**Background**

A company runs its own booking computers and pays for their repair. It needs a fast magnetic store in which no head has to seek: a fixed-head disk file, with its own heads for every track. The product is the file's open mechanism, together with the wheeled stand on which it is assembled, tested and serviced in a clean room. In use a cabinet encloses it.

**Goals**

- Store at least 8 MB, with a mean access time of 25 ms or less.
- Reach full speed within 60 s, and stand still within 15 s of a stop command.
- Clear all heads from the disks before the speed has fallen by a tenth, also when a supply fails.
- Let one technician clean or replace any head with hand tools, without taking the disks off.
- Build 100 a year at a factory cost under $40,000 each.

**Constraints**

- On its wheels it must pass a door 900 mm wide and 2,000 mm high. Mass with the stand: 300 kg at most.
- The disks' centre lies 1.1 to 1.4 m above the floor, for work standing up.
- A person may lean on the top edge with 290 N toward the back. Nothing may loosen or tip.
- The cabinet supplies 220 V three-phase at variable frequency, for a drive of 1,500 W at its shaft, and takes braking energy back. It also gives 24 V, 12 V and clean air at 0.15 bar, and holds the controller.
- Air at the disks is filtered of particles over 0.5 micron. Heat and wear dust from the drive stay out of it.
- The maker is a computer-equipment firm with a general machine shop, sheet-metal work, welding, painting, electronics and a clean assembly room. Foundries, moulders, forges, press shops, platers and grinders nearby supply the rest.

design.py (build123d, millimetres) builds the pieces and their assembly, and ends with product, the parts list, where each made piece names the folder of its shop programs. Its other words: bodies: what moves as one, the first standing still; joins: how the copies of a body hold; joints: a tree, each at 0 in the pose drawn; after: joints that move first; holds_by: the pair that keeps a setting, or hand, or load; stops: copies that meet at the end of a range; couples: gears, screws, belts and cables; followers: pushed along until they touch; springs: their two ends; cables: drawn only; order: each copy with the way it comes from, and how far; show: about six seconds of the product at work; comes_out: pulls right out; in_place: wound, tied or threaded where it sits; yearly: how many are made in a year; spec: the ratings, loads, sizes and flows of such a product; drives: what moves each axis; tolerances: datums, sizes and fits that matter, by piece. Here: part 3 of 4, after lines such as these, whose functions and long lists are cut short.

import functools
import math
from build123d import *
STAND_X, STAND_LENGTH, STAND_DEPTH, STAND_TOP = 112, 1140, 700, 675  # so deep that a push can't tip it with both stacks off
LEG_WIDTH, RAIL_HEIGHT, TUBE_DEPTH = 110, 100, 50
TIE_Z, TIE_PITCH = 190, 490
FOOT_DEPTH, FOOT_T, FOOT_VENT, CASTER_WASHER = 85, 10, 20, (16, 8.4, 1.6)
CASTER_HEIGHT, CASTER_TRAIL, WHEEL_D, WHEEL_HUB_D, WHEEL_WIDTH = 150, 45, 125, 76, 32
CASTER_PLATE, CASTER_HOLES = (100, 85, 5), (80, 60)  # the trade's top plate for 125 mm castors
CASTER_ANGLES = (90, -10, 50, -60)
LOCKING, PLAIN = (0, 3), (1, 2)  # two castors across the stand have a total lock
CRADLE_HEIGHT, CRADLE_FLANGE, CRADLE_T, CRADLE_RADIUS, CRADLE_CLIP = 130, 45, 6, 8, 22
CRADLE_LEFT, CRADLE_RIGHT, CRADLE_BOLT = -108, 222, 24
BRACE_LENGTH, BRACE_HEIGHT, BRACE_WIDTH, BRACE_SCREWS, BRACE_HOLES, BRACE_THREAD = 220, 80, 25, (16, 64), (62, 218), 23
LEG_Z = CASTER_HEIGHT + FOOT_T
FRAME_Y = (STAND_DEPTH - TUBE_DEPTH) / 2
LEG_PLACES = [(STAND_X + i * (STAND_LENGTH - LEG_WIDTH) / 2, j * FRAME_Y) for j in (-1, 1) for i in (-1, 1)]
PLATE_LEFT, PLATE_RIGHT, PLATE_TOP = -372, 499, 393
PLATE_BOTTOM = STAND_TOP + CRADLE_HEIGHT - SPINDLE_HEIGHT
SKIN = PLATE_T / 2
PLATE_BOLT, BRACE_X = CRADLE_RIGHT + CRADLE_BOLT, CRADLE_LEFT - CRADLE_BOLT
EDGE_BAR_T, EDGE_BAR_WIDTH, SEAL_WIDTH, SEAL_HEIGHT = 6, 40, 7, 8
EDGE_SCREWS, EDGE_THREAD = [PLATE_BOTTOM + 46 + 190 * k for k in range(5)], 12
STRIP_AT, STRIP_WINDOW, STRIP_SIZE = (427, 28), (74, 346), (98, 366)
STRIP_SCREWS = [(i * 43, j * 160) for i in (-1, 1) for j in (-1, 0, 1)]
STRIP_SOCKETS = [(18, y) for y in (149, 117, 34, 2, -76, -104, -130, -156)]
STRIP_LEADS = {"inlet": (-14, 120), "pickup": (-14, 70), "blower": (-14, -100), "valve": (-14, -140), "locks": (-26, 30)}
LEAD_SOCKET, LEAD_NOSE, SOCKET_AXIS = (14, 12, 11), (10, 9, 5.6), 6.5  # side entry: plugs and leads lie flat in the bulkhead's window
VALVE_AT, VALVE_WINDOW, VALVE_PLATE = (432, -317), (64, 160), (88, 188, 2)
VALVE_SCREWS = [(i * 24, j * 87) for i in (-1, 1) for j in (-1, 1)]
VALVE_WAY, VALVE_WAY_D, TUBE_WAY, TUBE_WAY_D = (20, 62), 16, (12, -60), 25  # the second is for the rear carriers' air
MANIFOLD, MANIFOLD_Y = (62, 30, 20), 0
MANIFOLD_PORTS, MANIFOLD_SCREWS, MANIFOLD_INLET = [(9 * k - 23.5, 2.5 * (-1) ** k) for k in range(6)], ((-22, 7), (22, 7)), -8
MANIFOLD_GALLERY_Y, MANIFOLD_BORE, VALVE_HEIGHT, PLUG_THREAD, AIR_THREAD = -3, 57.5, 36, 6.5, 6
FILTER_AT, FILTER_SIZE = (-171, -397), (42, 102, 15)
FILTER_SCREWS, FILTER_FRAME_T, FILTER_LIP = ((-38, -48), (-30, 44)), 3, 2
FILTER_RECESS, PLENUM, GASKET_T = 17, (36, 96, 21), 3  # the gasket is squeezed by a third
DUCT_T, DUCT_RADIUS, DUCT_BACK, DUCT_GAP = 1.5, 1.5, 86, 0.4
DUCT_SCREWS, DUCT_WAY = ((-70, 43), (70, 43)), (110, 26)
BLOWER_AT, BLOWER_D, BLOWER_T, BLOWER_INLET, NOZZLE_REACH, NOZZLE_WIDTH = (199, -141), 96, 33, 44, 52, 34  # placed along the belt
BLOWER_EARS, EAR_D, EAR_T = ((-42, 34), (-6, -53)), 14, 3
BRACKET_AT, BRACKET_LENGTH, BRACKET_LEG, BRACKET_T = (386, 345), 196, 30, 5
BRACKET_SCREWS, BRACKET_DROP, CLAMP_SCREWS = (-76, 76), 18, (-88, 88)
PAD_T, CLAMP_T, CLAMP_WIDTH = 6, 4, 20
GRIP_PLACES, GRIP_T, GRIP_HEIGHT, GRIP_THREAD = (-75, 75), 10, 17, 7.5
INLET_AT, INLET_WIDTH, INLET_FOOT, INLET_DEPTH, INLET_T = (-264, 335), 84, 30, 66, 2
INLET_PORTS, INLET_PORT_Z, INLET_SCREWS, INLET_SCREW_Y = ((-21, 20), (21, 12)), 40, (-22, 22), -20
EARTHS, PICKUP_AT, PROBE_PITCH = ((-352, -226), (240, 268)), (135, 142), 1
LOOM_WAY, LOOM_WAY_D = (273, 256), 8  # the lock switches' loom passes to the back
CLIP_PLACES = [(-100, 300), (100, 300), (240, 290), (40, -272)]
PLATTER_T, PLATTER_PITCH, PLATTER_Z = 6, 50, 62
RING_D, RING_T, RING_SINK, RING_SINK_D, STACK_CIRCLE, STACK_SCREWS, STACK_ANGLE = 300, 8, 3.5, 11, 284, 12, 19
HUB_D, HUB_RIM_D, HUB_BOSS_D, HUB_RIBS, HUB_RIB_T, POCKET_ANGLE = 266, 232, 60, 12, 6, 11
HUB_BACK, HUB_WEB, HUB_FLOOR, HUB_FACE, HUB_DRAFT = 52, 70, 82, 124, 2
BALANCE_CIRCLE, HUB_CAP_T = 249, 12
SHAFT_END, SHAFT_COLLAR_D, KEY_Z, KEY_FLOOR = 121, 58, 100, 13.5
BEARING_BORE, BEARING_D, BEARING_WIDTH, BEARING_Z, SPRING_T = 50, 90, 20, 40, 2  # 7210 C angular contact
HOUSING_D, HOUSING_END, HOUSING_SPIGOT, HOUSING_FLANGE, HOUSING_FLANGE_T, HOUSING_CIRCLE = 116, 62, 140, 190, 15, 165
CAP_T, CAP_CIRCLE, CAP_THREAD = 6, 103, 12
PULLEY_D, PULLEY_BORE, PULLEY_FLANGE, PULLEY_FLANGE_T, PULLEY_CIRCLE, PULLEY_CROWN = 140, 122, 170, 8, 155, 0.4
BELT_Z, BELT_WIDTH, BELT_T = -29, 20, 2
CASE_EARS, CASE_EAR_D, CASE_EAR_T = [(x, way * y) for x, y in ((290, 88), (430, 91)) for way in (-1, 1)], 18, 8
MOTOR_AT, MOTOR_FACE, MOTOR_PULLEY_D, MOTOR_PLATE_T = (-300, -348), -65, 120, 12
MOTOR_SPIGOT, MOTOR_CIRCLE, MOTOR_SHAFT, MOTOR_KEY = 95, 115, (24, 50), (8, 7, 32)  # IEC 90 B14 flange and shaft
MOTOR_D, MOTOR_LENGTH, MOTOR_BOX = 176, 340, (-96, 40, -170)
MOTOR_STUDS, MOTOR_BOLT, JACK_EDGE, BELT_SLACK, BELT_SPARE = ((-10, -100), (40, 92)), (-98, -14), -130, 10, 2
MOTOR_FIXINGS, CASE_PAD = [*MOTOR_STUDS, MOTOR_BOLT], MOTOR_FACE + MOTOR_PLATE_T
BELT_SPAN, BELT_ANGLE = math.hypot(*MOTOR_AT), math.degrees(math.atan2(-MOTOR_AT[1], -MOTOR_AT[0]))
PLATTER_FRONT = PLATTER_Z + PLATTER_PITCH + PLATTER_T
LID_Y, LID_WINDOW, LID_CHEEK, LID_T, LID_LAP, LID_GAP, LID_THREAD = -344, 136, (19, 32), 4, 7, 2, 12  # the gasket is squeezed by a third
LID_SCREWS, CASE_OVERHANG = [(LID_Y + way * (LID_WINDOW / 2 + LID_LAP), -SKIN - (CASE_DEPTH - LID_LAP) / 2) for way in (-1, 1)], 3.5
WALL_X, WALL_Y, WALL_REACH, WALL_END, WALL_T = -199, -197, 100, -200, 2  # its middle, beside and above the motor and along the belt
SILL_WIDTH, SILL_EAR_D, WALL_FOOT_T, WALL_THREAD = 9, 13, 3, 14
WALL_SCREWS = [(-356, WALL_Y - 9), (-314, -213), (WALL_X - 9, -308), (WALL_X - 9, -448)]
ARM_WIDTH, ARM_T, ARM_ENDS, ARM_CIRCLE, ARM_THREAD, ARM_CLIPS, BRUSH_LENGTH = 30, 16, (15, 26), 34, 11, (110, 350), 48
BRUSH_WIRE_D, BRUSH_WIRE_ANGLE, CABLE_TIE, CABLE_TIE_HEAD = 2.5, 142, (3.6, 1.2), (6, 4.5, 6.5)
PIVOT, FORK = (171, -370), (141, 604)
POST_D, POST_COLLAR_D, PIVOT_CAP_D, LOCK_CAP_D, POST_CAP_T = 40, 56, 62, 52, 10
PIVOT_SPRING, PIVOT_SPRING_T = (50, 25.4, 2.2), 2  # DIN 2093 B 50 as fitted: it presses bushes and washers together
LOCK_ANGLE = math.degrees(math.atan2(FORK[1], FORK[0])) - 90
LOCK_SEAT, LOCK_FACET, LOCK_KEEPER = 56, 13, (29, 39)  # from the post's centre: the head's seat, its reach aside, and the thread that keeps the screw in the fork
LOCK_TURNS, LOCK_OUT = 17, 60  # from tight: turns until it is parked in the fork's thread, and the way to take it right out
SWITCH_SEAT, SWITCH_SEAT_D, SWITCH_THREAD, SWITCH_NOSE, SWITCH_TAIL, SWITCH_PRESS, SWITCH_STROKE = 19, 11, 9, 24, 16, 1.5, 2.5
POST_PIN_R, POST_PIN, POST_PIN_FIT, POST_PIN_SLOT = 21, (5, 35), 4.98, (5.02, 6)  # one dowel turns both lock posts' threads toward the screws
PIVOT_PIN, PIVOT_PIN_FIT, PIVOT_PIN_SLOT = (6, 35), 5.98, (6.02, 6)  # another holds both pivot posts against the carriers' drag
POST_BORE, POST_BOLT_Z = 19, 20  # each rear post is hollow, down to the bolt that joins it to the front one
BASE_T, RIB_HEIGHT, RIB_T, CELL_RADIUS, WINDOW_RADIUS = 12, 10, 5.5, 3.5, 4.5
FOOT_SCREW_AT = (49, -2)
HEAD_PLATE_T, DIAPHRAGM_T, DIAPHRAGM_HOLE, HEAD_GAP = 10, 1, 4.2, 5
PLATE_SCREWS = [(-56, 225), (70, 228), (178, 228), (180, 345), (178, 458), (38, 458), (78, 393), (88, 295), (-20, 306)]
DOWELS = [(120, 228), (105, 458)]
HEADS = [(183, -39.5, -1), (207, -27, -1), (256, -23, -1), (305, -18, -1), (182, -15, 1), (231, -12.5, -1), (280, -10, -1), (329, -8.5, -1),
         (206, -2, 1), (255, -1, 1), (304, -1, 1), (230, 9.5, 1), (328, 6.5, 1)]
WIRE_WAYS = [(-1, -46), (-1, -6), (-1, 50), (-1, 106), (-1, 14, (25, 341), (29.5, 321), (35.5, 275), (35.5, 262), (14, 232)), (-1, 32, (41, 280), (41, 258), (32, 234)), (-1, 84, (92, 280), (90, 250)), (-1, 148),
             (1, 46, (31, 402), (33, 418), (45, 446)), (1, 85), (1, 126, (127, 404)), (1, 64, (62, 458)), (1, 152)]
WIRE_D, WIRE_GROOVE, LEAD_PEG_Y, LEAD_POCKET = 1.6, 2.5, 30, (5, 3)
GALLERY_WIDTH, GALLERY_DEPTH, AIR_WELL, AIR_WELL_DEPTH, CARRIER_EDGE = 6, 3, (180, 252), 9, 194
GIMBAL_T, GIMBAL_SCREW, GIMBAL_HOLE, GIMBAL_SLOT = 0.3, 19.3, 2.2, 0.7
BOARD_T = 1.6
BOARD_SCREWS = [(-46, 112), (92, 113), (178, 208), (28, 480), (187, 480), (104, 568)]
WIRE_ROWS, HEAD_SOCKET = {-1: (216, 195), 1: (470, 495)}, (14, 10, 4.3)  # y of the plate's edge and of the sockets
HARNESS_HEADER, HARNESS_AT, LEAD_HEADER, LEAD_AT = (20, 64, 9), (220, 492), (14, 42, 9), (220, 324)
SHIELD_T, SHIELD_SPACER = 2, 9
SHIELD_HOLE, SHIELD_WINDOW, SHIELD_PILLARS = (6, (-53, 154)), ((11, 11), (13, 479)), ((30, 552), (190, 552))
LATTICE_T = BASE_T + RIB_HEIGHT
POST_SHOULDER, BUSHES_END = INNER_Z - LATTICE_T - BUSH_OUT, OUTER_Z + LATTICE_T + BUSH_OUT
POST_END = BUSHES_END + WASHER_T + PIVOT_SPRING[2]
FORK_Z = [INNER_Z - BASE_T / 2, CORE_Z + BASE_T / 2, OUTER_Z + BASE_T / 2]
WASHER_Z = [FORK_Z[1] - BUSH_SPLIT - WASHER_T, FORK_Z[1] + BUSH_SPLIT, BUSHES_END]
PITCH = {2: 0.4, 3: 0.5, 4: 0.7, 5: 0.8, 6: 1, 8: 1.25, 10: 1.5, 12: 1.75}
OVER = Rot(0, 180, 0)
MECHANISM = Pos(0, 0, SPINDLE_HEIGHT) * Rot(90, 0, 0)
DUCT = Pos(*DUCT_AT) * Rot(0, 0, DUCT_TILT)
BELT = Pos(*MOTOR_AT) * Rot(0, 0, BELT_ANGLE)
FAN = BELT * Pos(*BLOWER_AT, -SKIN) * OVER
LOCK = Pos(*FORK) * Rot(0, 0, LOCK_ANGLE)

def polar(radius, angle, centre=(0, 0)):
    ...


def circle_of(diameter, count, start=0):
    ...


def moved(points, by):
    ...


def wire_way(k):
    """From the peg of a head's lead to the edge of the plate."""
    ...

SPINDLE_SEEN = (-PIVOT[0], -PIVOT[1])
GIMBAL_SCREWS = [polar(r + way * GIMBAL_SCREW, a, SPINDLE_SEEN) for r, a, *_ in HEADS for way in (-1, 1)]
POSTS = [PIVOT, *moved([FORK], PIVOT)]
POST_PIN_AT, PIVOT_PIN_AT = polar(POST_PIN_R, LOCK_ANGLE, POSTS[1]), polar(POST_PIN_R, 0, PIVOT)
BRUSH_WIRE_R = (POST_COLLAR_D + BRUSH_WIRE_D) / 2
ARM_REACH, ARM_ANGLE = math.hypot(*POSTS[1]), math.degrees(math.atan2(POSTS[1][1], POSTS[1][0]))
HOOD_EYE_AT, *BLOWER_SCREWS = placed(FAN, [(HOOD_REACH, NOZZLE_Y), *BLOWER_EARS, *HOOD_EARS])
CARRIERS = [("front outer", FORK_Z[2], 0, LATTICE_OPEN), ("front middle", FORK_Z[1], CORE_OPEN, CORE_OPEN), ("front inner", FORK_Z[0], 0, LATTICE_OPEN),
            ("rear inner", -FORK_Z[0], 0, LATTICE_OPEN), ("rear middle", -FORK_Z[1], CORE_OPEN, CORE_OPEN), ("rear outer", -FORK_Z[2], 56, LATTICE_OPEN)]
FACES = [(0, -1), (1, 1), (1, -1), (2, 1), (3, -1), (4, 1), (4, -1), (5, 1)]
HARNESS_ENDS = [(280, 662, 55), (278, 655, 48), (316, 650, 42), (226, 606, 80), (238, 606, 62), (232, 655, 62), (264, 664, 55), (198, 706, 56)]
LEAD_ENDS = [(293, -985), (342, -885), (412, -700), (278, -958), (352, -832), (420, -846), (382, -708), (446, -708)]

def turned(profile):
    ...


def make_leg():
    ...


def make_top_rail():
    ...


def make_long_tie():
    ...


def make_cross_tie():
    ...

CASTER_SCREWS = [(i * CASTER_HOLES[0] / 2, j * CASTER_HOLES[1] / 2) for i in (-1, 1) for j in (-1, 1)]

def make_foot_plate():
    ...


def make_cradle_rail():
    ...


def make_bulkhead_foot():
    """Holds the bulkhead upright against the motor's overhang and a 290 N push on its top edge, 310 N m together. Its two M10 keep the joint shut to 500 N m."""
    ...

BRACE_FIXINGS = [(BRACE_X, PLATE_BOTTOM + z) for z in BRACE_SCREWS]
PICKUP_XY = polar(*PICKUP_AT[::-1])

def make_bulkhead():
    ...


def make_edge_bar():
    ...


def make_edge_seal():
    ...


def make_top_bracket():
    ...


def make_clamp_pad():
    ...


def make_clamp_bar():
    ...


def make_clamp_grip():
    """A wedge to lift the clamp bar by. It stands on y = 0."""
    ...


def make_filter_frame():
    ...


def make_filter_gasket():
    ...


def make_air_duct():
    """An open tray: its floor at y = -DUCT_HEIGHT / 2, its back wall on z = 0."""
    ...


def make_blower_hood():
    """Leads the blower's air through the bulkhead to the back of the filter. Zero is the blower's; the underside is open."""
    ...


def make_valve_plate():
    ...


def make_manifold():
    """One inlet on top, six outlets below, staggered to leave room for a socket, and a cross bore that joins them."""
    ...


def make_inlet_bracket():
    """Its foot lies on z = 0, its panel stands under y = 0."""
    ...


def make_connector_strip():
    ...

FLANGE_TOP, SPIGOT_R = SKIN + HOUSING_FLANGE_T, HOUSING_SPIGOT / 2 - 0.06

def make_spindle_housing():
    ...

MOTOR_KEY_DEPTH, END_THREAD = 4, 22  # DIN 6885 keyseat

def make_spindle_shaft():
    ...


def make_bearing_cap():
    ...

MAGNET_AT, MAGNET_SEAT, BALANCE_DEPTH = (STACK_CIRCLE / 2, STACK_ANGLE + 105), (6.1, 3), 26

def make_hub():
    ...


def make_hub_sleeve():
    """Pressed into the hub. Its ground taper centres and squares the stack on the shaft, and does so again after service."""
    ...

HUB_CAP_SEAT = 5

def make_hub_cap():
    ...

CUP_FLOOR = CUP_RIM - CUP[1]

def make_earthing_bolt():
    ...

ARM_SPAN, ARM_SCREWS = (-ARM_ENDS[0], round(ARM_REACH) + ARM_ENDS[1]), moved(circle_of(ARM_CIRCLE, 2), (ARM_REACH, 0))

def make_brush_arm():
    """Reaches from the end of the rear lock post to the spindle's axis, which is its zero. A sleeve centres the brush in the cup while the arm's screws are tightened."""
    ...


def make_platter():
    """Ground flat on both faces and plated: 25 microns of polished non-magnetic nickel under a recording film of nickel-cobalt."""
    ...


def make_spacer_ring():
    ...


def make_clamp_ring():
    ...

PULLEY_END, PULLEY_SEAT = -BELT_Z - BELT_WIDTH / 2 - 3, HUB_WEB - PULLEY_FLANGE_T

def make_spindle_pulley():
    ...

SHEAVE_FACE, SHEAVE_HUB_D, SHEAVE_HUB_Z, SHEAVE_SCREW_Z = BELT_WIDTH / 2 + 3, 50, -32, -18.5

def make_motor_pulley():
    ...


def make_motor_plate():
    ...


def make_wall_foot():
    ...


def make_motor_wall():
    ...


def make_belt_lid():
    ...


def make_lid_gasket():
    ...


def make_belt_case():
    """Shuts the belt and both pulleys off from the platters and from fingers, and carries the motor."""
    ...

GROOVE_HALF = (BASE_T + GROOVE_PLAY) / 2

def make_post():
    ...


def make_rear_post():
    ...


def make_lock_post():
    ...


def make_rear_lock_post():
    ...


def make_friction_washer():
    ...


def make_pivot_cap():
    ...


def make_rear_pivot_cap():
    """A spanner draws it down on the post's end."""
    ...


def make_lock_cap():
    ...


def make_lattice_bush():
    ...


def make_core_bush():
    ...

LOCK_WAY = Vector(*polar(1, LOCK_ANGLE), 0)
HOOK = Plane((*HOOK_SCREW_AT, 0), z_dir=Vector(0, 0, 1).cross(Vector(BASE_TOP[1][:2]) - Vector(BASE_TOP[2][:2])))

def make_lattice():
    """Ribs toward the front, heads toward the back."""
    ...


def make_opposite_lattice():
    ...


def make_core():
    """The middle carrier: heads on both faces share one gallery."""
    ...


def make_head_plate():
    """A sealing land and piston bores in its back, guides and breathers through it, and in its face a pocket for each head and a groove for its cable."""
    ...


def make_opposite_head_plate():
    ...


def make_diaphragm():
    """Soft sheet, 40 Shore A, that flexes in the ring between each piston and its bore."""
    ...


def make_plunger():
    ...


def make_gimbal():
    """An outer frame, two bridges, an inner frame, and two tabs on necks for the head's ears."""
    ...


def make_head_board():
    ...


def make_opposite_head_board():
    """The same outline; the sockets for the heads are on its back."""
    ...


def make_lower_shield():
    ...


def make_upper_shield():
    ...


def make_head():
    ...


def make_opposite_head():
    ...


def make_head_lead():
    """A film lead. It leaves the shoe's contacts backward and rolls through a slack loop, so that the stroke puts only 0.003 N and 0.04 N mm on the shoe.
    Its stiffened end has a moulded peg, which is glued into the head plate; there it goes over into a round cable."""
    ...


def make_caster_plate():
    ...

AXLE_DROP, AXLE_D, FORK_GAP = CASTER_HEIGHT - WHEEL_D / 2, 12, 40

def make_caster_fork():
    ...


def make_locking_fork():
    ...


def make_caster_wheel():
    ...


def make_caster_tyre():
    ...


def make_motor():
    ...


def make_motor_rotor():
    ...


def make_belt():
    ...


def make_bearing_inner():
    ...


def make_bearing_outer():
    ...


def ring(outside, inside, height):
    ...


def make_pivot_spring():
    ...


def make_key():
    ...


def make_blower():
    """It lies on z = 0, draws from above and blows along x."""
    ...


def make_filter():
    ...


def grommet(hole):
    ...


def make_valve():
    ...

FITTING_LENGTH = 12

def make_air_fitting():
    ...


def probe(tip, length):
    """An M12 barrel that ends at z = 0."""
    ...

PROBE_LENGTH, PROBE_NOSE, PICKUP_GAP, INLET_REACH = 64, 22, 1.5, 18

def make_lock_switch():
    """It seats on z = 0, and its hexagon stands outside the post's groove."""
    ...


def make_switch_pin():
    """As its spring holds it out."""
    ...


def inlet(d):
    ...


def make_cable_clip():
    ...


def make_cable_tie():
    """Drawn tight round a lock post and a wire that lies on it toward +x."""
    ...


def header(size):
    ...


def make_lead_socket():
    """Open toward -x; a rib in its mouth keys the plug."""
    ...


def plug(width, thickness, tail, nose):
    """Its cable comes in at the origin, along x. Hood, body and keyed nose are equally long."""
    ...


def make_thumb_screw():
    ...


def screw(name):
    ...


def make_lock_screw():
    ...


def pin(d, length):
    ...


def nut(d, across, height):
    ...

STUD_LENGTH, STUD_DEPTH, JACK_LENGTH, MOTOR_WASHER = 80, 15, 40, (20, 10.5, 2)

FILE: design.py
SCREWS = {"Caster screw": "ISO4017 M8x16", "Cradle bolt": "ISO4017 M10x25", "Foot bolt": "ISO4017 M8x25", "Foot screw": "ISO10642 M10x45", "M8 screw": "ISO4762 M8x25", "Housing screw": "ISO4762 M12x35", "Sunk screw": "ISO10642 M5x16",
          "Hub bolt": "ISO4762 M10x25", "Stack screw": "ISO4762 M6x70", "Pulley screw": "ISO4762 M6x20", "Set screw": "ISO4026 M6x10", "Case screw": "ISO4762 M5x20",
          "Motor stud": f"ROD M10x{STUD_LENGTH}", "Motor bolt": "ISO4762 M10x75", "Jack screw": f"ISO4017 M6x{JACK_LENGTH}", "Grip screw": "ISO10642 M4x10",
          "Post screw": "ISO10642 M12x30", "Plate screw": "ISO7380 M3x16", "Gimbal screw": "ISO7045 M2x4", "Board screw": "ISO7380 M3x6", "Shield screw": "ISO7380 M3x16",
          "M4 screw": "ISO7380 M4x10", "Clamp screw": "ISO7380 M4x16", "M5 screw": "ISO7380 M5x10", "Balance screw": "ISO7380 M6x16", "Port plug": "ISO4026 M6x5",
          "Post bolt": "ISO4762 M12x40", "Lock cap screw": "ISO10642 M12x25", "Arm screw": "ISO4762 M6x25", "Hook screw": "ISO4762 M3x6", "Pillar screw": "ISO7380 M3x6", "Wall screw": "ISO4762 M4x10", "Lid screw": "ISO7380 M4x16"}


# ---------------------------------------------------------------- places
def at(x, y, z):
    return MECHANISM * Pos(x, y, z)


def behind(x, y, z):
    return at(x, y, -z) * OVER


def carrier(k):
    _, z, angle, _ = CARRIERS[k]
    return at(*PIVOT, z) * Rot(0, 0, -angle)


def on_face(f, x, y, height, angle=0):
    """A place above a face of heads, with z toward its platter."""
    k, side = FACES[f]
    return carrier(k) * Pos(x, y, side * (BASE_T / 2 + height)) * Rot(0, 0, angle) * (OVER if side < 0 else Rot())


def sheet_on(f, thickness, height=0):
    """A flat piece that lies on a face, its own z toward the front."""
    k, side = FACES[f]
    return carrier(k) * Pos(0, 0, BASE_T / 2 + height if side > 0 else -BASE_T / 2 - height - thickness)


def board_top(f):
    return sheet_on(f, BOARD_T) * Pos(0, 0, BOARD_T)


def head_place(f, head, height=0):
    radius, angle, way = head
    return on_face(f, *polar(radius, angle, SPINDLE_SEEN), DIAPHRAGM_T + HEAD_PLATE_T + height, angle + 90 - 90 * way)


def socket_place(f, k):
    row, x = WIRE_WAYS[k][:2]
    return on_face(f, x, WIRE_ROWS[row][1], BOARD_T)


def lock_place(k):
    return carrier(k) * LOCK * Pos(LOCK_SEAT + (LOCK_TURNS * PITCH[6] if CARRIERS[k][2] else 0), 0) * Rot(0, 90, 0)


def switch_place(k):
    return LOCK_POSTS[0] * Pos(-SWITCH_SEAT, 0, CARRIERS[k][1]) * Rot(0, 90, 0)


def pressed(k):
    return 0 if CARRIERS[k][2] else SWITCH_PRESS


def fitting_place(k):
    return carrier(k) * Pos(CARRIER_EDGE, AIR_WELL[1]) * Rot(0, 90, 0)


def harness_end(f):
    x, y, angle = HARNESS_ENDS[f]
    return board_top(f) * Pos(x, y, 5) * Rot(0, 0, angle)


def lead_end(f):
    return at(*LEAD_ENDS[f], CARRIERS[FACES[f][0]][1]) * Rot(0, 0, -90)


def caster(k):
    return Pos(*LEG_PLACES[k], CASTER_HEIGHT) * Rot(0, 0, CASTER_ANGLES[k])


def wheel(k):
    return caster(k) * Pos(CASTER_TRAIL, 0, -AXLE_DROP) * Rot(90, 0, 0)


VALVE_HOLE, TUBE_HOLE = moved([VALVE_WAY, TUBE_WAY], VALVE_AT)
PIVOT_POSTS = [at(*PIVOT, 0) * Rot(turn, 0, 0) for turn in (0, 180)]
LOCK_POSTS = [at(*POSTS[1], 0) * Rot(0, 0, LOCK_ANGLE) * Rot(turn, 0, 0) for turn in (0, 180)]
ARM = at(0, 0, -POST_END) * Rot(0, 0, ARM_ANGLE) * Rot(180, 0, 0)
LID = at(PLATE_LEFT - LID_GAP - LID_T, 0, 0) * Plane.YZ.location
SIDES = [MECHANISM, MECHANISM * Rot(180, 0, 0)]
STACKS = [side * Rot(0, 0, STACK_ANGLE) for side in SIDES]
MOTOR = at(*MOTOR_AT, MOTOR_FACE)
SHEAVE = at(*MOTOR_AT, BELT_Z)
CASE = MECHANISM * BELT
JACK = CASE * Pos(JACK_EDGE, MOTOR_BOLT[1], MOTOR_FACE + MOTOR_PLATE_T / 2) * Rot(0, -90, 0)
POWER_INLET = MOTOR * Pos(*MOTOR_BOX) * Rot(-90, 0, 0)
BRACKET = at(*BRACKET_AT, SKIN)
CLAMP = BRACKET * Pos(0, 0, BRACKET_DROP) * Rot(-90, 0, 0)
INLET = behind(*INLET_AT, SKIN)

INLETS = [INLET * Pos(-x, 0, INLET_PORT_Z) * Rot(-90, 0, 0) for x, _ in INLET_PORTS]
AIR_BLOCK = at(VALVE_AT[0], VALVE_AT[1] + MANIFOLD_Y, MANIFOLD[2] / 2 - SKIN)
VALVE = AIR_BLOCK * Pos(MANIFOLD_INLET, MANIFOLD[1] / 2) * Rot(-90, 0, 0)
OUTLETS = [AIR_BLOCK * Pos(x, -MANIFOLD[1] / 2, z) * Rot(90, 0, 0) for x, z in MANIFOLD_PORTS]
DUCTS = [MECHANISM * DUCT * Pos(0, 0, SKIN), MECHANISM * DUCT * Pos(0, 0, -SKIN) * OVER]
BLOWER = MECHANISM * FAN
STRIP = at(*STRIP_AT, -SKIN - BOARD_T)
EDGE = at(PLATE_RIGHT, 0, 0) * Rot(0, 90, 0)
FOOT = Pos(BRACE_X, SKIN, STAND_TOP + CRADLE_HEIGHT)
PROBES = [at(*PICKUP_XY, HUB_BACK - PICKUP_GAP), at(0, 0, -HUB_FACE - HUB_CAP_SEAT - CUP_FLOOR)]
BEARINGS = [SIDES[0] * Pos(0, 0, BEARING_Z), SIDES[1] * Pos(0, 0, BEARING_Z - SPRING_T)]
FACE_NUMBERS, HEAD_NUMBERS, SHIELDED = range(len(FACES)), range(len(HEADS)), 1
LATTICE_FACES = (0, 3, 4, 7)
CASTER_FIXINGS = [Pos(x, y, CASTER_HEIGHT - CASTER_PLATE[2] - CASTER_WASHER[2]) for leg_at in LEG_PLACES for x, y in moved(CASTER_SCREWS, leg_at)]
UNDER_FLANGE = STAND_TOP + CRADLE_HEIGHT - CRADLE_T

if __name__ == "__main__":
    bolt = {name: screw(size) for name, size in SCREWS.items()}
    leg, top_rail, long_tie, cross_tie, foot_plate, cradle_rail = make_leg(), make_top_rail(), make_long_tie(), make_cross_tie(), make_foot_plate(), make_cradle_rail()
    caster_plate, caster_fork, caster_wheel, caster_tyre = make_caster_plate(), make_caster_fork(), make_caster_wheel(), make_caster_tyre()
    edge_seal, air_duct, air_fitting, cable_clip, cable_tie = make_edge_seal(), make_air_duct(), make_air_fitting(), make_cable_clip(), make_cable_tie()
    bearing_inner, bearing_outer, bearing_cap, key = make_bearing_inner(), make_bearing_outer(), make_bearing_cap(), make_key()
    hub, hub_cap, platter, spacer_ring, clamp_ring, hub_sleeve = make_hub(), make_hub_cap(), make_platter(), make_spacer_ring(), make_clamp_ring(), make_hub_sleeve()
    locking_fork, clamp_grip, friction_washer = make_locking_fork(), make_clamp_grip(), make_friction_washer()
    lock_screw, lock_switch, switch_pin, shield_pillar = make_lock_screw(), make_lock_switch(), make_switch_pin(), ring(6, 3, SHIELD_SPACER)
    opposite_head, opposite_head_board, head_socket = make_opposite_head(), make_opposite_head_board(), header(HEAD_SOCKET)
    lattice_bush, core_bush = make_lattice_bush(), make_core_bush()
    lattice, opposite_lattice, core, head_plate, opposite_head_plate = make_lattice(), make_opposite_lattice(), make_core(), make_head_plate(), make_opposite_head_plate()
    diaphragm, plunger, gimbal, head, head_lead, head_board = make_diaphragm(), make_plunger(), make_gimbal(), make_head(), make_head_lead(), make_head_board()
    harness_header, lead_header, lead_socket, harness_plug, lead_plug = header(HARNESS_HEADER), header(LEAD_HEADER), make_lead_socket(), plug(46, 10, 12, (9, 37, 7)), plug(24, 8, 6, LEAD_NOSE)
    dowel, spacer, motor_washer = pin(4, 16), ring(6, 3.2, SHIELD_SPACER), ring(*MOTOR_WASHER)
    motor_nut, thin_nut, pivot_spring, caster_washer, earth_lug = nut(10, 16, 8.4), nut(12, 18, 6), make_pivot_spring(), ring(*CASTER_WASHER), ring(10, 5.3, 1)
    assembly = Compound(children=[
        *[Pos(x, y, LEG_Z) * Rot(0, 0, 180 * (x > STAND_X)) * leg for x, y in LEG_PLACES],  # Leg
        *[Pos(STAND_X, y, STAND_TOP - RAIL_HEIGHT / 2) * top_rail for y in (-FRAME_Y, FRAME_Y)],  # Top rail
        *[Pos(STAND_X, y, TIE_Z) * long_tie for y in (-FRAME_Y, FRAME_Y)],  # Long tie
        *[Pos(STAND_X + way * TIE_PITCH / 2, 0, TIE_Z) * Rot(0, 0, 90) * cross_tie for way in (-1, 1)],  # Cross tie
        *[Pos(x, y, CASTER_HEIGHT) * foot_plate for x, y in LEG_PLACES],  # Foot plate
        Pos(CRADLE_LEFT, 0, STAND_TOP) * Rot(0, 0, 180) * cradle_rail,  # Cradle rail-1
        Pos(CRADLE_RIGHT, 0, STAND_TOP) * cradle_rail,  # Cradle rail-2
        *[Pos(*LEG_PLACES[k], CASTER_HEIGHT) * caster_plate for k in PLAIN],  # Caster plate
        *[caster(k) * caster_fork for k in PLAIN],  # Caster fork
        *[wheel(k) * caster_wheel for k in PLAIN],  # Caster wheel
        *[wheel(k) * caster_tyre for k in PLAIN],  # Caster tyre
        *[Pos(*LEG_PLACES[k], CASTER_HEIGHT) * caster_plate for k in LOCKING],  # Locking caster plate
        *[caster(k) * locking_fork for k in LOCKING],  # Locking caster fork
        *[wheel(k) * caster_wheel for k in LOCKING],  # Locking caster wheel
        *[wheel(k) * caster_tyre for k in LOCKING],  # Locking caster tyre
        *[place * caster_washer for place in CASTER_FIXINGS],  # Caster washer
        *[place * OVER * bolt["Caster screw"] for place in CASTER_FIXINGS],  # Caster screw
        MECHANISM * make_bulkhead(),  # Bulkhead-1
        Pos(PLATE_BOLT, 0, UNDER_FLANGE) * OVER * bolt["Cradle bolt"],  # Cradle bolt-1
        FOOT * make_bulkhead_foot(),  # Bulkhead foot-1
        *[Pos(BRACE_X, y, UNDER_FLANGE) * OVER * caster_washer for y in BRACE_HOLES],  # Foot washer
        *[Pos(BRACE_X, y, UNDER_FLANGE - CASTER_WASHER[2]) * OVER * bolt["Foot bolt"] for y in BRACE_HOLES],  # Foot bolt
        *[at(x, y, SKIN) * bolt["Foot screw"] for x, y in BRACE_FIXINGS],  # Foot screw
        EDGE * make_edge_bar(),  # Edge bar-1
        *[EDGE * Pos(0, y, EDGE_BAR_T) * bolt["Sunk screw"] for y in EDGE_SCREWS[:-1]],  # Sunk screw
        EDGE * Pos(0, EDGE_SCREWS[-1], EDGE_BAR_T) * make_thumb_screw(),  # Thumb screw-1
        *[at(PLATE_RIGHT - SEAL_WIDTH / 2, (PLATE_TOP + PLATE_BOTTOM) / 2, way * (SKIN + SEAL_HEIGHT / 2)) * edge_seal for way in (1, -1)],  # Edge seal
        at(PLATE_RIGHT + EDGE_BAR_T + SEAL_WIDTH / 2, (PLATE_TOP + PLATE_BOTTOM) / 2, (EDGE_BAR_WIDTH - SEAL_HEIGHT) / 2) * edge_seal,  # Edge seal-3
        BRACKET * Rot(0, 0, 180) * make_top_bracket(),  # Top bracket-1
        CLAMP * make_clamp_pad(),  # Clamp pad-1
        CLAMP * Pos(0, 0, PAD_T) * make_clamp_bar(),  # Clamp bar-1
        *[CLAMP * Pos(x - GRIP_T / 2, 0, PAD_T + CLAMP_T) * Plane.YZ.location * clamp_grip for x in GRIP_PLACES],  # Clamp grip
        *[CLAMP * Pos(x, 0, PAD_T) * OVER * bolt["Grip screw"] for x in GRIP_PLACES],  # Grip screw
        *[BRACKET * Pos(x, -BRACKET_DROP, BRACKET_T) * bolt["Clamp screw"] for x in BRACKET_SCREWS],  # Clamp screw
        *[CLAMP * Pos(x, 0, PAD_T + CLAMP_T) * bolt["Clamp screw"] for x in CLAMP_SCREWS],  # Clamp screw
        at(*FILTER_AT, SKIN - FILTER_RECESS) * make_filter_gasket(),  # Filter gasket-1
        at(*FILTER_AT, SKIN - FILTER_SIZE[2]) * make_filter(),  # Filter-1
        at(*FILTER_AT, SKIN) * make_filter_frame(),  # Filter frame-1
        *[at(x, y, SKIN + FILTER_FRAME_T) * bolt["M4 screw"] for x, y in moved(FILTER_SCREWS, FILTER_AT)],  # M4 screw
        *[place * air_duct for place in DUCTS],  # Air duct
        *[place * Pos(x, y, DUCT_T) * bolt["M4 screw"] for place in DUCTS for x, y in DUCT_SCREWS],  # M4 screw
        BLOWER * make_blower(),  # Blower-1
        BLOWER * make_blower_hood(),  # Blower hood-1
        at(*VALVE_AT, -SKIN - VALVE_PLATE[2]) * make_valve_plate(),  # Valve plate-1
        at(*VALVE_HOLE, -SKIN - VALVE_PLATE[2]) * grommet(VALVE_WAY_D),  # Grommet-1
        at(*TUBE_HOLE, -SKIN - VALVE_PLATE[2]) * grommet(TUBE_WAY_D),  # Tube grommet-1
        *[behind(x, y, SKIN + VALVE_PLATE[2]) * bolt["M4 screw"] for x, y in moved([*VALVE_SCREWS, *moved(MANIFOLD_SCREWS, (0, MANIFOLD_Y))], VALVE_AT)],  # M4 screw
        *[behind(x, y, SKIN + EAR_T) * bolt["M4 screw"] for x, y in BLOWER_SCREWS],  # M4 screw
        AIR_BLOCK * make_manifold(),  # Manifold-1
        AIR_BLOCK * Pos(MANIFOLD[0] / 2, MANIFOLD_GALLERY_Y) * Rot(0, 90, 0) * bolt["Port plug"],  # Port plug-1
        VALVE * make_valve(),  # Loading valve-1
        *[fitting_place(k) * air_fitting for k in range(6)],  # Air fitting
        *[place * air_fitting for place in OUTLETS],  # Air fitting
        STRIP * make_connector_strip(),  # Connector strip-1
        *[STRIP * Pos(x, y, BOARD_T) * lead_socket for x, y in STRIP_SOCKETS],  # Lead socket
        *[STRIP * Pos(x, y) * OVER * bolt["Board screw"] for x, y in STRIP_SCREWS],  # Board screw
        INLET * make_inlet_bracket(),  # Inlet bracket-1
        *[INLET * Pos(x, INLET_SCREW_Y, INLET_T) * bolt["M5 screw"] for x in INLET_SCREWS],  # M5 screw
        *[behind(x, y, SKIN) * earth_lug for x, y in EARTHS],  # Earth lug
        *[behind(x, y, SKIN + 1) * bolt["M5 screw"] for x, y in EARTHS],  # M5 screw
        POWER_INLET * inlet(20),  # Power inlet-1
        INLETS[0] * inlet(20),  # Signal inlet-1
        INLETS[1] * inlet(12),  # Air inlet-1
        INLETS[0] * Pos(0, 0, -INLET_T) * OVER * nut(20, 24, 4),  # Inlet nut-1
        INLETS[1] * Pos(0, 0, -INLET_T) * OVER * thin_nut,  # Thin nut-1
        PROBES[0] * probe(9, PROBE_LENGTH),  # Index pickup-1
        PROBES[1] * probe(5, BRUSH_LENGTH),  # Earthing brush-1
        *[place * thin_nut for place in (at(*PICKUP_XY, SKIN), ARM * Pos(0, 0, ARM_T))],  # Thin nut
        *[behind(x, y, SKIN) * cable_clip for x, y in CLIP_PLACES],  # Cable clip
        ARM * make_brush_arm(),  # Brush arm-1
        *[ARM * Pos(x, 0, ARM_T) * cable_clip for x in ARM_CLIPS],  # Cable clip
        *[ARM * Pos(x, y, ARM_T) * bolt["Arm screw"] for x, y in ARM_SCREWS],  # Arm screw
        *[at(*POSTS[1], -PLATTER_Z - PLATTER_T / 2 - k * PLATTER_PITCH) * Rot(0, 0, BRUSH_WIRE_ANGLE) * cable_tie for k in range(2)],  # Cable tie
        MECHANISM * make_spindle_housing(),  # Spindle housing-1
        *[at(x, y, FLANGE_TOP) * bolt["Housing screw"] for x, y in circle_of(HOUSING_CIRCLE, 6)],  # Housing screw
        MECHANISM * make_spindle_shaft(),  # Spindle shaft-1
        *[place * bearing_inner for place in BEARINGS],  # Bearing inner ring
        *[place * bearing_outer for place in BEARINGS],  # Bearing outer ring
        BEARINGS[1] * Pos(0, 0, BEARING_WIDTH) * ring(BEARING_D - 0.6, BEARING_D - 11, SPRING_T),  # Wave spring-1
        *[side * Pos(0, 0, HOUSING_END) * bearing_cap for side in SIDES],  # Bearing cap
        *[side * Pos(x, y, HOUSING_END + CAP_T) * bolt["Sunk screw"] for side in SIDES for x, y in circle_of(CAP_CIRCLE, 6, 30)],  # Sunk screw
        *[side * Pos(KEY_FLOOR, 0, KEY_Z) * key for side in SIDES],  # Key
        *[side * hub for side in SIDES],  # Hub
        *[side * hub_sleeve for side in SIDES],  # Hub sleeve
        *[stack * Pos(0, 0, PLATTER_Z + k * PLATTER_PITCH) * platter for stack in STACKS for k in range(2)],  # Platter
        *[stack * Pos(0, 0, PLATTER_Z + PLATTER_T) * spacer_ring for stack in STACKS],  # Spacer ring
        *[stack * Pos(0, 0, PLATTER_FRONT) * clamp_ring for stack in STACKS],  # Clamp ring
        *[stack * Pos(x, y, PLATTER_FRONT + RING_T - RING_SINK) * bolt["Stack screw"] for stack in STACKS for x, y in circle_of(STACK_CIRCLE, STACK_SCREWS)],  # Stack screw
        *[stack * Pos(*polar(BALANCE_CIRCLE / 2, 150), HUB_FACE) * bolt["Balance screw"] for stack in STACKS],  # Balance screw
        *[side * Pos(0, 0, HUB_FACE) * hub_cap for side in SIDES],  # Hub cap
        SIDES[0] * Pos(0, 0, HUB_FACE + HUB_CAP_SEAT) * bolt["Hub bolt"],  # Hub bolt-1
        SIDES[1] * Pos(0, 0, HUB_FACE + HUB_CAP_SEAT) * make_earthing_bolt(),  # Earthing bolt-1
        at(*polar(*MAGNET_AT), HUB_BACK) * turned([(0, 0), (3, 0), (3, 3), (0, 3)]),  # Index magnet-1
        STACKS[1] * Rot(0, 0, POCKET_ANGLE) * make_spindle_pulley(),  # Spindle pulley-1
        *[STACKS[1] * Pos(x, y, PULLEY_SEAT) * OVER * bolt["Pulley screw"] for x, y in circle_of(PULLEY_CIRCLE, 6, POCKET_ANGLE)],  # Pulley screw
        MOTOR * make_motor(),  # Motor-1
        MOTOR * make_motor_rotor(),  # Motor rotor-1
        CASE * Pos(0, 0, MOTOR_FACE) * make_motor_plate(),  # Motor plate-1
        *[MOTOR * Pos(x, y, MOTOR_PLATE_T) * bolt["M8 screw"] for x, y in circle_of(MOTOR_CIRCLE, 4, 45)],  # M8 screw
        CASE * make_belt_case(),  # Belt case-1
        *[CASE * Pos(x, y, -SKIN - CASE_EAR_T) * OVER * bolt["Case screw"] for x, y in CASE_EARS],  # Case screw
        LID * Pos(0, 0, LID_T) * make_lid_gasket(),  # Lid gasket-1
        LID * make_belt_lid(),  # Belt lid-1
        *[LID * Pos(x, y) * OVER * bolt["Lid screw"] for x, y in LID_SCREWS],  # Lid screw
        at(0, 0, CASE_PAD - WALL_FOOT_T) * make_wall_foot(),  # Wall foot-1
        at(0, 0, WALL_END) * make_motor_wall(),  # Motor wall-1
        *[behind(x, y, WALL_FOOT_T - CASE_PAD) * bolt["Wall screw"] for x, y in WALL_SCREWS],  # Wall screw
        *[CASE * Pos(x, y, STUD_DEPTH - SKIN) * bolt["Motor stud"] for x, y in MOTOR_STUDS],  # Motor stud
        *[CASE * Pos(x, y, MOTOR_FACE) * OVER * motor_washer for x, y in MOTOR_FIXINGS],  # Motor washer
        *[CASE * Pos(x, y, MOTOR_FACE - MOTOR_WASHER[2]) * OVER * motor_nut for x, y in MOTOR_STUDS],  # Motor nut
        CASE * Pos(*MOTOR_BOLT, MOTOR_FACE - MOTOR_WASHER[2]) * OVER * bolt["Motor bolt"],  # Motor bolt-1
        JACK * Pos(0, 0, JACK_LENGTH + JACK_EDGE - MOTOR_BOLT[0] + 5) * bolt["Jack screw"],  # Jack screw-1
        JACK * nut(6, 10, 5.2),  # Jack nut-1
        SHEAVE * make_motor_pulley(),  # Motor pulley-1
        SHEAVE * Pos(MOTOR_SHAFT[0] / 2 - MOTOR_KEY_DEPTH + MOTOR_KEY[1] + 10, 0, SHEAVE_SCREW_Z) * Rot(0, 90, 0) * bolt["Set screw"],  # Set screw-1
        SHEAVE * Rot(0, 0, BELT_ANGLE) * make_belt(),  # Belt-1
        PIVOT_POSTS[0] * make_post(),  # Post-1
        PIVOT_POSTS[1] * make_rear_post(),  # Rear post-1
        LOCK_POSTS[0] * make_lock_post(),  # Lock post-1
        LOCK_POSTS[1] * make_rear_lock_post(),  # Rear lock post-1
        *[posts[1] * Pos(0, 0, POST_BOLT_Z) * bolt["Post bolt"] for posts in (LOCK_POSTS, PIVOT_POSTS)],  # Post bolt
        at(*POST_PIN_AT, -POST_PIN[1] / 2) * pin(*POST_PIN),  # Post pin-1
        *[switch_place(k) * lock_switch for k in range(6)],  # Lock switch
        *[switch_place(k) * Pos(0, 0, -pressed(k)) * switch_pin for k in range(6)],  # Switch pin
        *[post * Pos(0, 0, z) * friction_washer for post in PIVOT_POSTS for z in WASHER_Z],  # Friction washer
        at(*PIVOT_PIN_AT, -PIVOT_PIN[1] / 2) * pin(*PIVOT_PIN),  # Pivot pin-1
        *[place(*POSTS[0], POST_END - PIVOT_SPRING[2]) * pivot_spring for place in (at, behind)],  # Pivot spring
        at(*PIVOT, POST_END) * make_pivot_cap(),  # Pivot cap-1
        at(*PIVOT, POST_END + POST_CAP_T) * bolt["Post screw"],  # Post screw-1
        behind(*PIVOT, POST_END) * make_rear_pivot_cap(),  # Rear pivot cap-1
        at(*POSTS[1], POST_END) * make_lock_cap(),  # Lock cap-1
        at(*POSTS[1], POST_END + POST_CAP_T) * bolt["Lock cap screw"],  # Lock cap screw-1
        *[carrier(k) * lattice for k in (0, 3)],  # Lattice
        *[carrier(k) * opposite_lattice for k in (2, 5)],  # Opposite lattice
        *[carrier(k) * core for k in (1, 4)],  # Core
        *[on_face(f, 0, 0, 0) * OVER * lattice_bush for f in LATTICE_FACES],  # Lattice bush
        *[on_face(f, *FOOT_SCREW_AT, -LATTICE_T) * OVER * bolt["M5 screw"] for f in LATTICE_FACES],  # Lattice screw
        *[carrier(k) * Pos(0, 0, BASE_T / 2) * OVER * core_bush for k in (1, 4)],  # Core bush
        *[lock_place(k) * lock_screw for k in range(6)],  # Lock screw
        *[carrier(k) * HOOK.location * bolt["Hook screw"] for k in range(6)],  # Hook screw
        *[on_face(f, x, y, -5.5) * dowel for f in FACE_NUMBERS for x, y in DOWELS],  # Dowel
        *[sheet_on(f, DIAPHRAGM_T) * diaphragm for f in FACE_NUMBERS],  # Diaphragm
        *[sheet_on(f, 0, DIAPHRAGM_T) * head_plate for f in FACE_NUMBERS if FACES[f][1] > 0],  # Head plate
        *[sheet_on(f, 0, DIAPHRAGM_T) * opposite_head_plate for f in FACE_NUMBERS if FACES[f][1] < 0],  # Opposite head plate
        *[on_face(f, x, y, DIAPHRAGM_T + HEAD_PLATE_T) * bolt["Plate screw"] for f in FACE_NUMBERS for x, y in PLATE_SCREWS],  # Plate screw
        *[head_place(f, h, -HEAD_PLATE_T) * plunger for f in FACE_NUMBERS for h in HEADS],  # Plunger
        *[head_place(f, h) * gimbal for f in FACE_NUMBERS for h in HEADS],  # Gimbal
        *[on_face(f, x, y, DIAPHRAGM_T + HEAD_PLATE_T + GIMBAL_T) * bolt["Gimbal screw"] for f in FACE_NUMBERS for x, y in GIMBAL_SCREWS],  # Gimbal screw
        *[head_place(f, h) * head for f in FACE_NUMBERS for h in HEADS if h[2] > 0],  # Head
        *[head_place(f, h) * opposite_head for f in FACE_NUMBERS for h in HEADS if h[2] < 0],  # Opposite head
        *[head_place(f, h) * head_lead for f in FACE_NUMBERS for h in HEADS],  # Head lead
        *[sheet_on(f, BOARD_T) * head_board for f in FACE_NUMBERS if FACES[f][1] > 0],  # Head board
        *[sheet_on(f, BOARD_T) * opposite_head_board for f in FACE_NUMBERS if FACES[f][1] < 0],  # Opposite head board
        *[socket_place(f, k) * head_socket for f in FACE_NUMBERS for k in HEAD_NUMBERS],  # Head socket
        *[board_top(f) * Pos(*HARNESS_AT) * harness_header for f in FACE_NUMBERS],  # Harness header
        *[board_top(f) * Pos(*LEAD_AT) * lead_header for f in FACE_NUMBERS],  # Lead header
        *[on_face(f, x, y, BOARD_T) * bolt["Board screw"] for f in FACE_NUMBERS if f != SHIELDED for x, y in BOARD_SCREWS],  # Board screw
        *[on_face(SHIELDED, x, y, BOARD_T) * spacer for x, y in BOARD_SCREWS],  # Shield spacer
        sheet_on(SHIELDED, SHIELD_T, BOARD_T + SHIELD_SPACER) * make_lower_shield(),  # Lower shield-1
        sheet_on(SHIELDED, SHIELD_T, BOARD_T + SHIELD_SPACER) * make_upper_shield(),  # Upper shield-1
        *[on_face(SHIELDED, x, y, BOARD_T + SHIELD_SPACER + SHIELD_T) * bolt["Shield screw"] for x, y in BOARD_SCREWS],  # Shield screw
        *[on_face(SHIELDED, x, y, BOARD_T) * shield_pillar for x, y in SHIELD_PILLARS],  # Shield pillar
        *[on_face(SHIELDED, x, y, BOARD_T + SHIELD_SPACER + SHIELD_T) * bolt["Pillar screw"] for x, y in SHIELD_PILLARS],  # Pillar screw
        *[harness_end(f) * harness_plug for f in FACE_NUMBERS],  # Harness plug
        *[lead_end(f) * lead_plug for f in FACE_NUMBERS],  # Lead plug
    ])


# ---------------------------------------------------------------- the product
def spot(place, *xyz):
    return [round(v, 3) for v in (place * Pos(*xyz or (0, 0, 0))).position]


def toward(place, *xyz):
    return [round(v, 5) for v in ((place * Pos(*xyz or (0, 0, 1))).position - place.position).normalized()]


def copies(name, count, first=1):
    return [f"{name}-{first + k}" for k in range(count)]


def of_face(name, f, count=len(HEADS)):
    return copies(name, count, f * count + 1)


def made(folder, material, finish, **more):
    return {"folder": folder, "material": material, "finish": finish, **more}


def bought(name, finish, material, grams, **more):
    return {"bought": name, "finish": finish, "material": material, "grams": grams, **more}


def thread(male, d, pitch, start, end, x=0, y=0):
    return {"male": male, "d": d, "pitch": pitch, "from": [x, y, start], "to": [x, y, end]}


def sized(diameter, z, size):
    return {"at": [-diameter / 2, 0, z], "size": size}


def put(names, way, travel):
    return {"put": [names] if isinstance(names, str) else names, "from": list(way), "travel": travel}


def first(names):
    return {"put": [names] if isinstance(names, str) else names}


def group(name, *steps):
    return {"group": name, "steps": list(steps)}


def cable(d, finish, *points):
    """Each point: body, frame, place in it, heading in it."""
    return {"d": d, "finish": finish, "through": [[body, spot(frame, *p), toward(frame, *way)] for body, frame, p, way in points]}


def fixed(d, finish, *points):
    return cable(d, finish, *(("frame", MECHANISM, p, way) for p, way in points))


FRONT, REAR, ABOVE, BELOW, RIGHT, LEFT = (0, -1, 0), (0, 1, 0), (0, 0, 1), (0, 0, -1), (1, 0, 0), (-1, 0, 0)
X, Y, Z, NX, NY, NZ = (1, 0, 0), (0, 1, 0), (0, 0, 1), (-1, 0, 0), (0, -1, 0), (0, 0, -1)
OUT, IN = (FRONT, REAR), (REAR, FRONT)

MINT, STEEL, ALU, SHEET = "#9fc6a9 paint", "mild steel S235", "aluminium 6061-T6", "aluminium 5052-H32"
CASTER, BEARING = "swivel castor 125 mm with rubber tyre, 150 kg", "precision angular contact ball bearing 7210 C, 15 degrees, 50 x 90 x 20, greased"
LOCKING_CASTER = "swivel castor 125 mm with rubber tyre and total lock (brake on wheel and swivel), 150 kg"
DRIVE = "induction motor IEC 90L B14 for inverter duty, 220 V three-phase 60 Hz, 1.5 kW, 1750 rpm, with 24 V spring-applied holding brake and thermal switch"
HEAD = "flying head 20.6 x 15.2 x 5.56 with bleed slot, for 3.4 N, 8 centre-tapped tracks, with its own selector and diodes, lead at the {} end"
SWITCH = "plunger limit switch M8 x 1 with 2-pole plug, normally open, 24 V 0.5 A, spring return, closes at 0.8 of 2.5 mm"
CARRIER_NAMES = [c[0] for c in CARRIERS]
CARRIER_PIECES = ["Lattice-1", "Core-1", "Opposite lattice-1", "Lattice-2", "Core-2", "Opposite lattice-2"]
BUSHES = ["Lattice bush-1", "Core bush-1", "Lattice bush-2", "Lattice bush-3", "Core bush-2", "Lattice bush-4"]
PLATES, BOARDS = ([f"{name if side > 0 else 'Opposite ' + name.lower()}-{f // 2 + 1}" for f, (_, side) in enumerate(FACES)] for name in ("Head plate", "Head board"))
STATIONS = list(enumerate(((f, head) for f in FACE_NUMBERS for head in HEADS), 1))
SHOES = [f"{'Head' if head[2] > 0 else 'Opposite head'}-{sum(other[2] == head[2] for _, (_, other) in STATIONS[:n])}" for n, (_, head) in STATIONS]
LATTICE_SCREWS = {FACES[f][0]: [f"Lattice screw-{n + 1}"] for n, f in enumerate(LATTICE_FACES)}
CASTERS = [{part: f"Locking caster {part}-{LOCKING.index(k) + 1}" if k in LOCKING else f"Caster {part}-{PLAIN.index(k) + 1}" for part in ("plate", "fork", "wheel", "tyre")} for k in range(4)]
WASHERS = [f"Friction washer-{n}" for n in (3, 2, 1, 4, 5, 6)]
SHIELDS = ["Lower shield-1", "Upper shield-1", *copies("Shield pillar", len(SHIELD_PILLARS)), *copies("Pillar screw", len(SHIELD_PILLARS))]
FORK_POSTS = ["Lock post-1" if z > 0 else "Rear lock post-1" for _, z, *_ in CARRIERS]
ARM_SADDLES = copies("Cable clip", len(ARM_CLIPS), len(CLIP_PLACES) + 1)


def board_fixings(f):
    count = len(BOARD_SCREWS)
    return copies("Shield screw", count) if f == SHIELDED else copies("Board screw", count, len(STRIP_SCREWS) + count * (f - (f > SHIELDED)) + 1)


def face_parts(f):
    """What stands still on a face of heads."""
    shields = SHIELDS + copies("Shield spacer", len(BOARD_SCREWS)) if f == SHIELDED else []
    return [PLATES[f], BOARDS[f], *(f"{name}-{f + 1}" for name in ("Diaphragm", "Harness header", "Lead header", "Harness plug")), *of_face("Dowel", f, len(DOWELS)), *of_face("Plate screw", f, len(PLATE_SCREWS)),
            *of_face("Gimbal", f), *of_face("Gimbal screw", f, len(GIMBAL_SCREWS)), *of_face("Head lead", f), *of_face("Head socket", f), *board_fixings(f), *shields]


def faces_of(k):
    return [f for f in FACE_NUMBERS if FACES[f][0] == k]


def face_steps(f):
    out, back = OUT[FACES[f][1] < 0], IN[FACES[f][1] < 0]
    upper = group("upper shield", first("Upper shield-1"), put(copies("Shield pillar", len(SHIELD_PILLARS)), back, 15), put(copies("Pillar screw", len(SHIELD_PILLARS)), out, 15))
    shields = [put(copies("Shield spacer", len(BOARD_SCREWS)), out, 15), put("Lower shield-1", out, 15), upper, put("@upper shield", out, 15)] if f == SHIELDED else []
    return [put(of_face("Dowel", f, len(DOWELS)), out, 20), put(f"Diaphragm-{f + 1}", out, 40),
            group(f"plate {f + 1}", first(PLATES[f]), put(of_face("Plunger", f), back, 15)), put(f"@plate {f + 1}", out, 45),
            put(of_face("Plate screw", f, len(PLATE_SCREWS)), out, 25), put(SHOES[f * len(HEADS):(f + 1) * len(HEADS)], out, 15), put(of_face("Gimbal", f), out, 15),
            put(of_face("Gimbal screw", f, len(GIMBAL_SCREWS)), out, 15), put(of_face("Head lead", f), out, 15),
            group(f"board {f + 1}", first(BOARDS[f]), put([f"Harness header-{f + 1}", f"Lead header-{f + 1}"], FRONT, 15), put(of_face("Head socket", f), out, 15)),
            put(f"@board {f + 1}", out, 45), *shields, put(board_fixings(f), out, 25)]


def carrier_steps(k):
    """A carrier is built on the bench and slid onto the pivot post with its fork clear of the lock post; its friction washer follows it."""
    core, side, heads = len(faces_of(k)) > 1, OUT[k > 2], FACES[faces_of(k)[0]][1]
    steps = [first(CARRIER_PIECES[k]), put(BUSHES[k], OUT[heads < 0], 50), put(f"Air fitting-{k + 1}", toward(fitting_place(k)), 20), put(f"Hook screw-{k + 1}", toward(carrier(k) * HOOK.location), 15)]
    steps += [] if core else [put(LATTICE_SCREWS[k], IN[heads < 0], 20)]
    steps += [step for f in faces_of(k) for step in face_steps(f)]
    over_rail = {"put": ["@" + CARRIER_NAMES[k]], "path": [[0, 100 * side[1], 0], [0, 0, 30], [0, 320 * side[1], 0]]}
    swung_in = {} if CARRIERS[k][2] else {"turn": {"at": spot(carrier(k)), "axis": REAR, "angle": 15}}
    return [group(CARRIER_NAMES[k], *steps), over_rail if core else {**put("@" + CARRIER_NAMES[k], side, 420), **swung_in}, put(f"Lock screw-{k + 1}", toward(lock_place(k)), 50), put(WASHERS[k], side, 110)]


def stack_steps(s):
    out, back = OUT[s], IN[s]
    extra = [put("Spindle pulley-1", back, 60), put(copies("Pulley screw", 6), back, 60)] if s else [put("Index magnet-1", back, 10)]
    return [group(f"stack {s + 1}", first(f"Hub-{s + 1}"), put(f"Hub sleeve-{s + 1}", back, 80), *extra, put(f"Platter-{2 * s + 1}", out, 70), put(f"Spacer ring-{s + 1}", out, 65), put(f"Platter-{2 * s + 2}", out, 20), put(f"Clamp ring-{s + 1}", out, 15),
                  put(of_face("Stack screw", s, STACK_SCREWS), out, 80), put(f"Balance screw-{s + 1}", out, 25)),
            put(f"Key-{s + 1}", RIGHT, 15), put(f"@stack {s + 1}", out, 420), put(f"Hub cap-{s + 1}", out, 20), put("Earthing bolt-1" if s else "Hub bolt-1", out, 35)]


def along(a, b, distance):
    """A place so far from a toward b, and the heading there."""
    way = (Vector(b) - Vector(a)).normalized()
    return tuple(Vector(a) + way * distance), tuple(way)


def head_wire(f, n):
    """Tacked into its groove, under the face of the plate, from the lead's peg to the plug on the board."""
    (k, side), (row, x, *_) = FACES[f], WIRE_WAYS[n]
    floor = BASE_T / 2 + DIAPHRAGM_T + HEAD_PLATE_T - WIRE_GROOVE
    way = [(*p, side * (floor + WIRE_D / 2 + 0.1)) for p in wire_way(n)]
    points = [along(a, b, distance) for a, b in zip(way, way[1:-1]) for distance in (LEAD_POCKET[0] / 2, math.dist(a, b) - LEAD_POCKET[0] / 2)]
    points += [(way[-1], (0, row, 0)), ((x, WIRE_ROWS[row][1] - row * HEAD_SOCKET[1] / 2, side * (BASE_T / 2 + BOARD_T + HEAD_SOCKET[2] / 2)), (0, row, 0))]
    return cable(WIRE_D, "black plastic", *((CARRIER_NAMES[k], carrier(k), p, heading) for p, heading in points))


def harness(f):
    name = CARRIER_NAMES[FACES[f][0]]
    return cable(7, "light grey plastic", (name, board_top(f), (HARNESS_AT[0], HARNESS_AT[1] + HARNESS_HEADER[1] / 2, 5), Y), (name, board_top(f), (HARNESS_AT[0] + 1, 565, 5), (0.1, 1, 0)), (name, harness_end(f), (0, 0, 0), X))


def clock_lead(f):
    k = FACES[f][0]
    name, start, (x, y) = CARRIER_NAMES[k], (LEAD_AT[0], LEAD_AT[1] - LEAD_HEADER[1] / 2, 5), LEAD_ENDS[f]
    edge = (name, board_top(f), (184, 168, 5))
    bow = [(*edge, NY), (name, board_top(f), (LEAD_AT[0], 132, 5), X)]
    past_rail = [(*edge, (-0.55, -0.83, 0)), ("frame", MECHANISM, (x + 20, PLATE_BOTTOM - 100, CARRIERS[k][1]), NY), ("frame", lead_end(f), (-60, 0, 0), X)]
    return cable(4, "black rubber", (name, board_top(f), start, NY), (name, board_top(f), (LEAD_AT[0] - 2, 232, 5), (-0.2, -1, 0)),
                 *(bow if CARRIERS[k][2] else past_rail), ("frame", lead_end(f), (0, 0, 0), X))


def air_tube(k):
    """Each tube stays on its carrier's side of the bulkhead, and those of the rear come through the valve plate. The loops are tied up inside the covers when the carriers are shut."""
    name, z, angle, _ = CARRIERS[k]
    x, level = VALVE_AT[0] + MANIFOLD_PORTS[k][0], SKIN + 4 if z > 0 else -SKIN - 7.5
    loop, rise = [((x - 90, -630, z), NY), ((x - 45, -690, z / 2), X), ((x, -620, level), Y)], [((x, -400, level), Y)]
    if z < 0:
        x, y = (x + TUBE_HOLE[0]) / 2, TUBE_HOLE[1]
        loop = loop if angle else [((x - 70, y - 22, level), NY), ((x - 35, y - 57, level), X)]
        rise = [((x, y - 22, level), Y), ((x, y, -SKIN - VALVE_PLATE[2] / 2), (0, 1, 0.8))]
    return cable(4, "black rubber", (name, fitting_place(k), (0, 0, FITTING_LENGTH), Z), (name, fitting_place(k), (0, -40, 24), (0, -1, -0.2)),
                 *(("frame", MECHANISM, p, way) for p, way in loop + rise), ("frame", OUTLETS[k], (0, 0, FITTING_LENGTH), NZ))


def lock_link(k):
    """The loom from one lock switch to the next, outside the platters' rim."""
    a, b = CARRIERS[k][1], CARRIERS[k + 1][1]
    return fixed(2, "black rubber", (SWITCH_PLUGS[k], tuple(-LOCK_WAY)), *(((*LOOM_WAY, z), NZ) for z in ((SKIN + 2, -SKIN - 2) if a * b < 0 else [(a + b) / 2])), (SWITCH_PLUGS[k + 1], tuple(LOCK_WAY)))


def along_top(aside):
    return [((x, y + aside, BACK_Z), X) for x, y in CLIP_PLACES[:3]]


def in_mechanism(place, *xyz):
    return spot(MECHANISM.inverse() * place, *xyz)


BACK_Z, LUGS = -SKIN - 5, [(x + 5, y, -SKIN - 1) for x, y in EARTHS]
PORTS = [in_mechanism(place, 0, 0, -INLET_REACH) for place in INLETS]
MOTOR_EARTH, BLOWER_LEAD = in_mechanism(MOTOR * Pos(*MOTOR_BOX), 0, 0, 30), in_mechanism(BLOWER, *polar(BLOWER_D / 2, 200), 5)
VALVE_PORT, VALVE_COIL = in_mechanism(VALVE, 0, 0, VALVE_HEIGHT), in_mechanism(VALVE, 9, 0, VALVE_HEIGHT / 2)
SWITCH_PLUGS = [in_mechanism(switch_place(k), 0, 0, -SWITCH_TAIL) for k in range(len(CARRIERS))]
ALONG_ARM = [(in_mechanism(ARM, x, 0, ARM_T + 5), (*polar(1, ARM_ANGLE), 0)) for x in ARM_CLIPS]
ALONG_POST = [((*polar(BRUSH_WIRE_R, BRUSH_WIRE_ANGLE, POSTS[1]), -z), Z) for z in (BUSHES_END, FORK_Z[0] + GROOVE_HALF)]
# The strip's plugs and cables lie flat, under the sweep of the rear inner carrier.
STRIP_PLUGS = {name: in_mechanism(STRIP, x, y, -3.4) for name, (x, y) in STRIP_LEADS.items()}
LOAD_BAR = 0.15
BELT_RATIO = PULLEY_D / MOTOR_PULLEY_D
ROTOR = ["Spindle shaft-1", "Index magnet-1", "Spindle pulley-1", "Hub bolt-1", "Earthing bolt-1", *copies("Pulley screw", 6), *copies("Platter", 4), *copies("Stack screw", 2 * STACK_SCREWS),
         *(c for name in ("Bearing inner ring", "Key", "Hub", "Hub sleeve", "Spacer ring", "Clamp ring", "Balance screw", "Hub cap") for c in copies(name, 2))]

product = {
    "name": "Head-per-track disk file on its assembly stand",
    "yearly": 100,
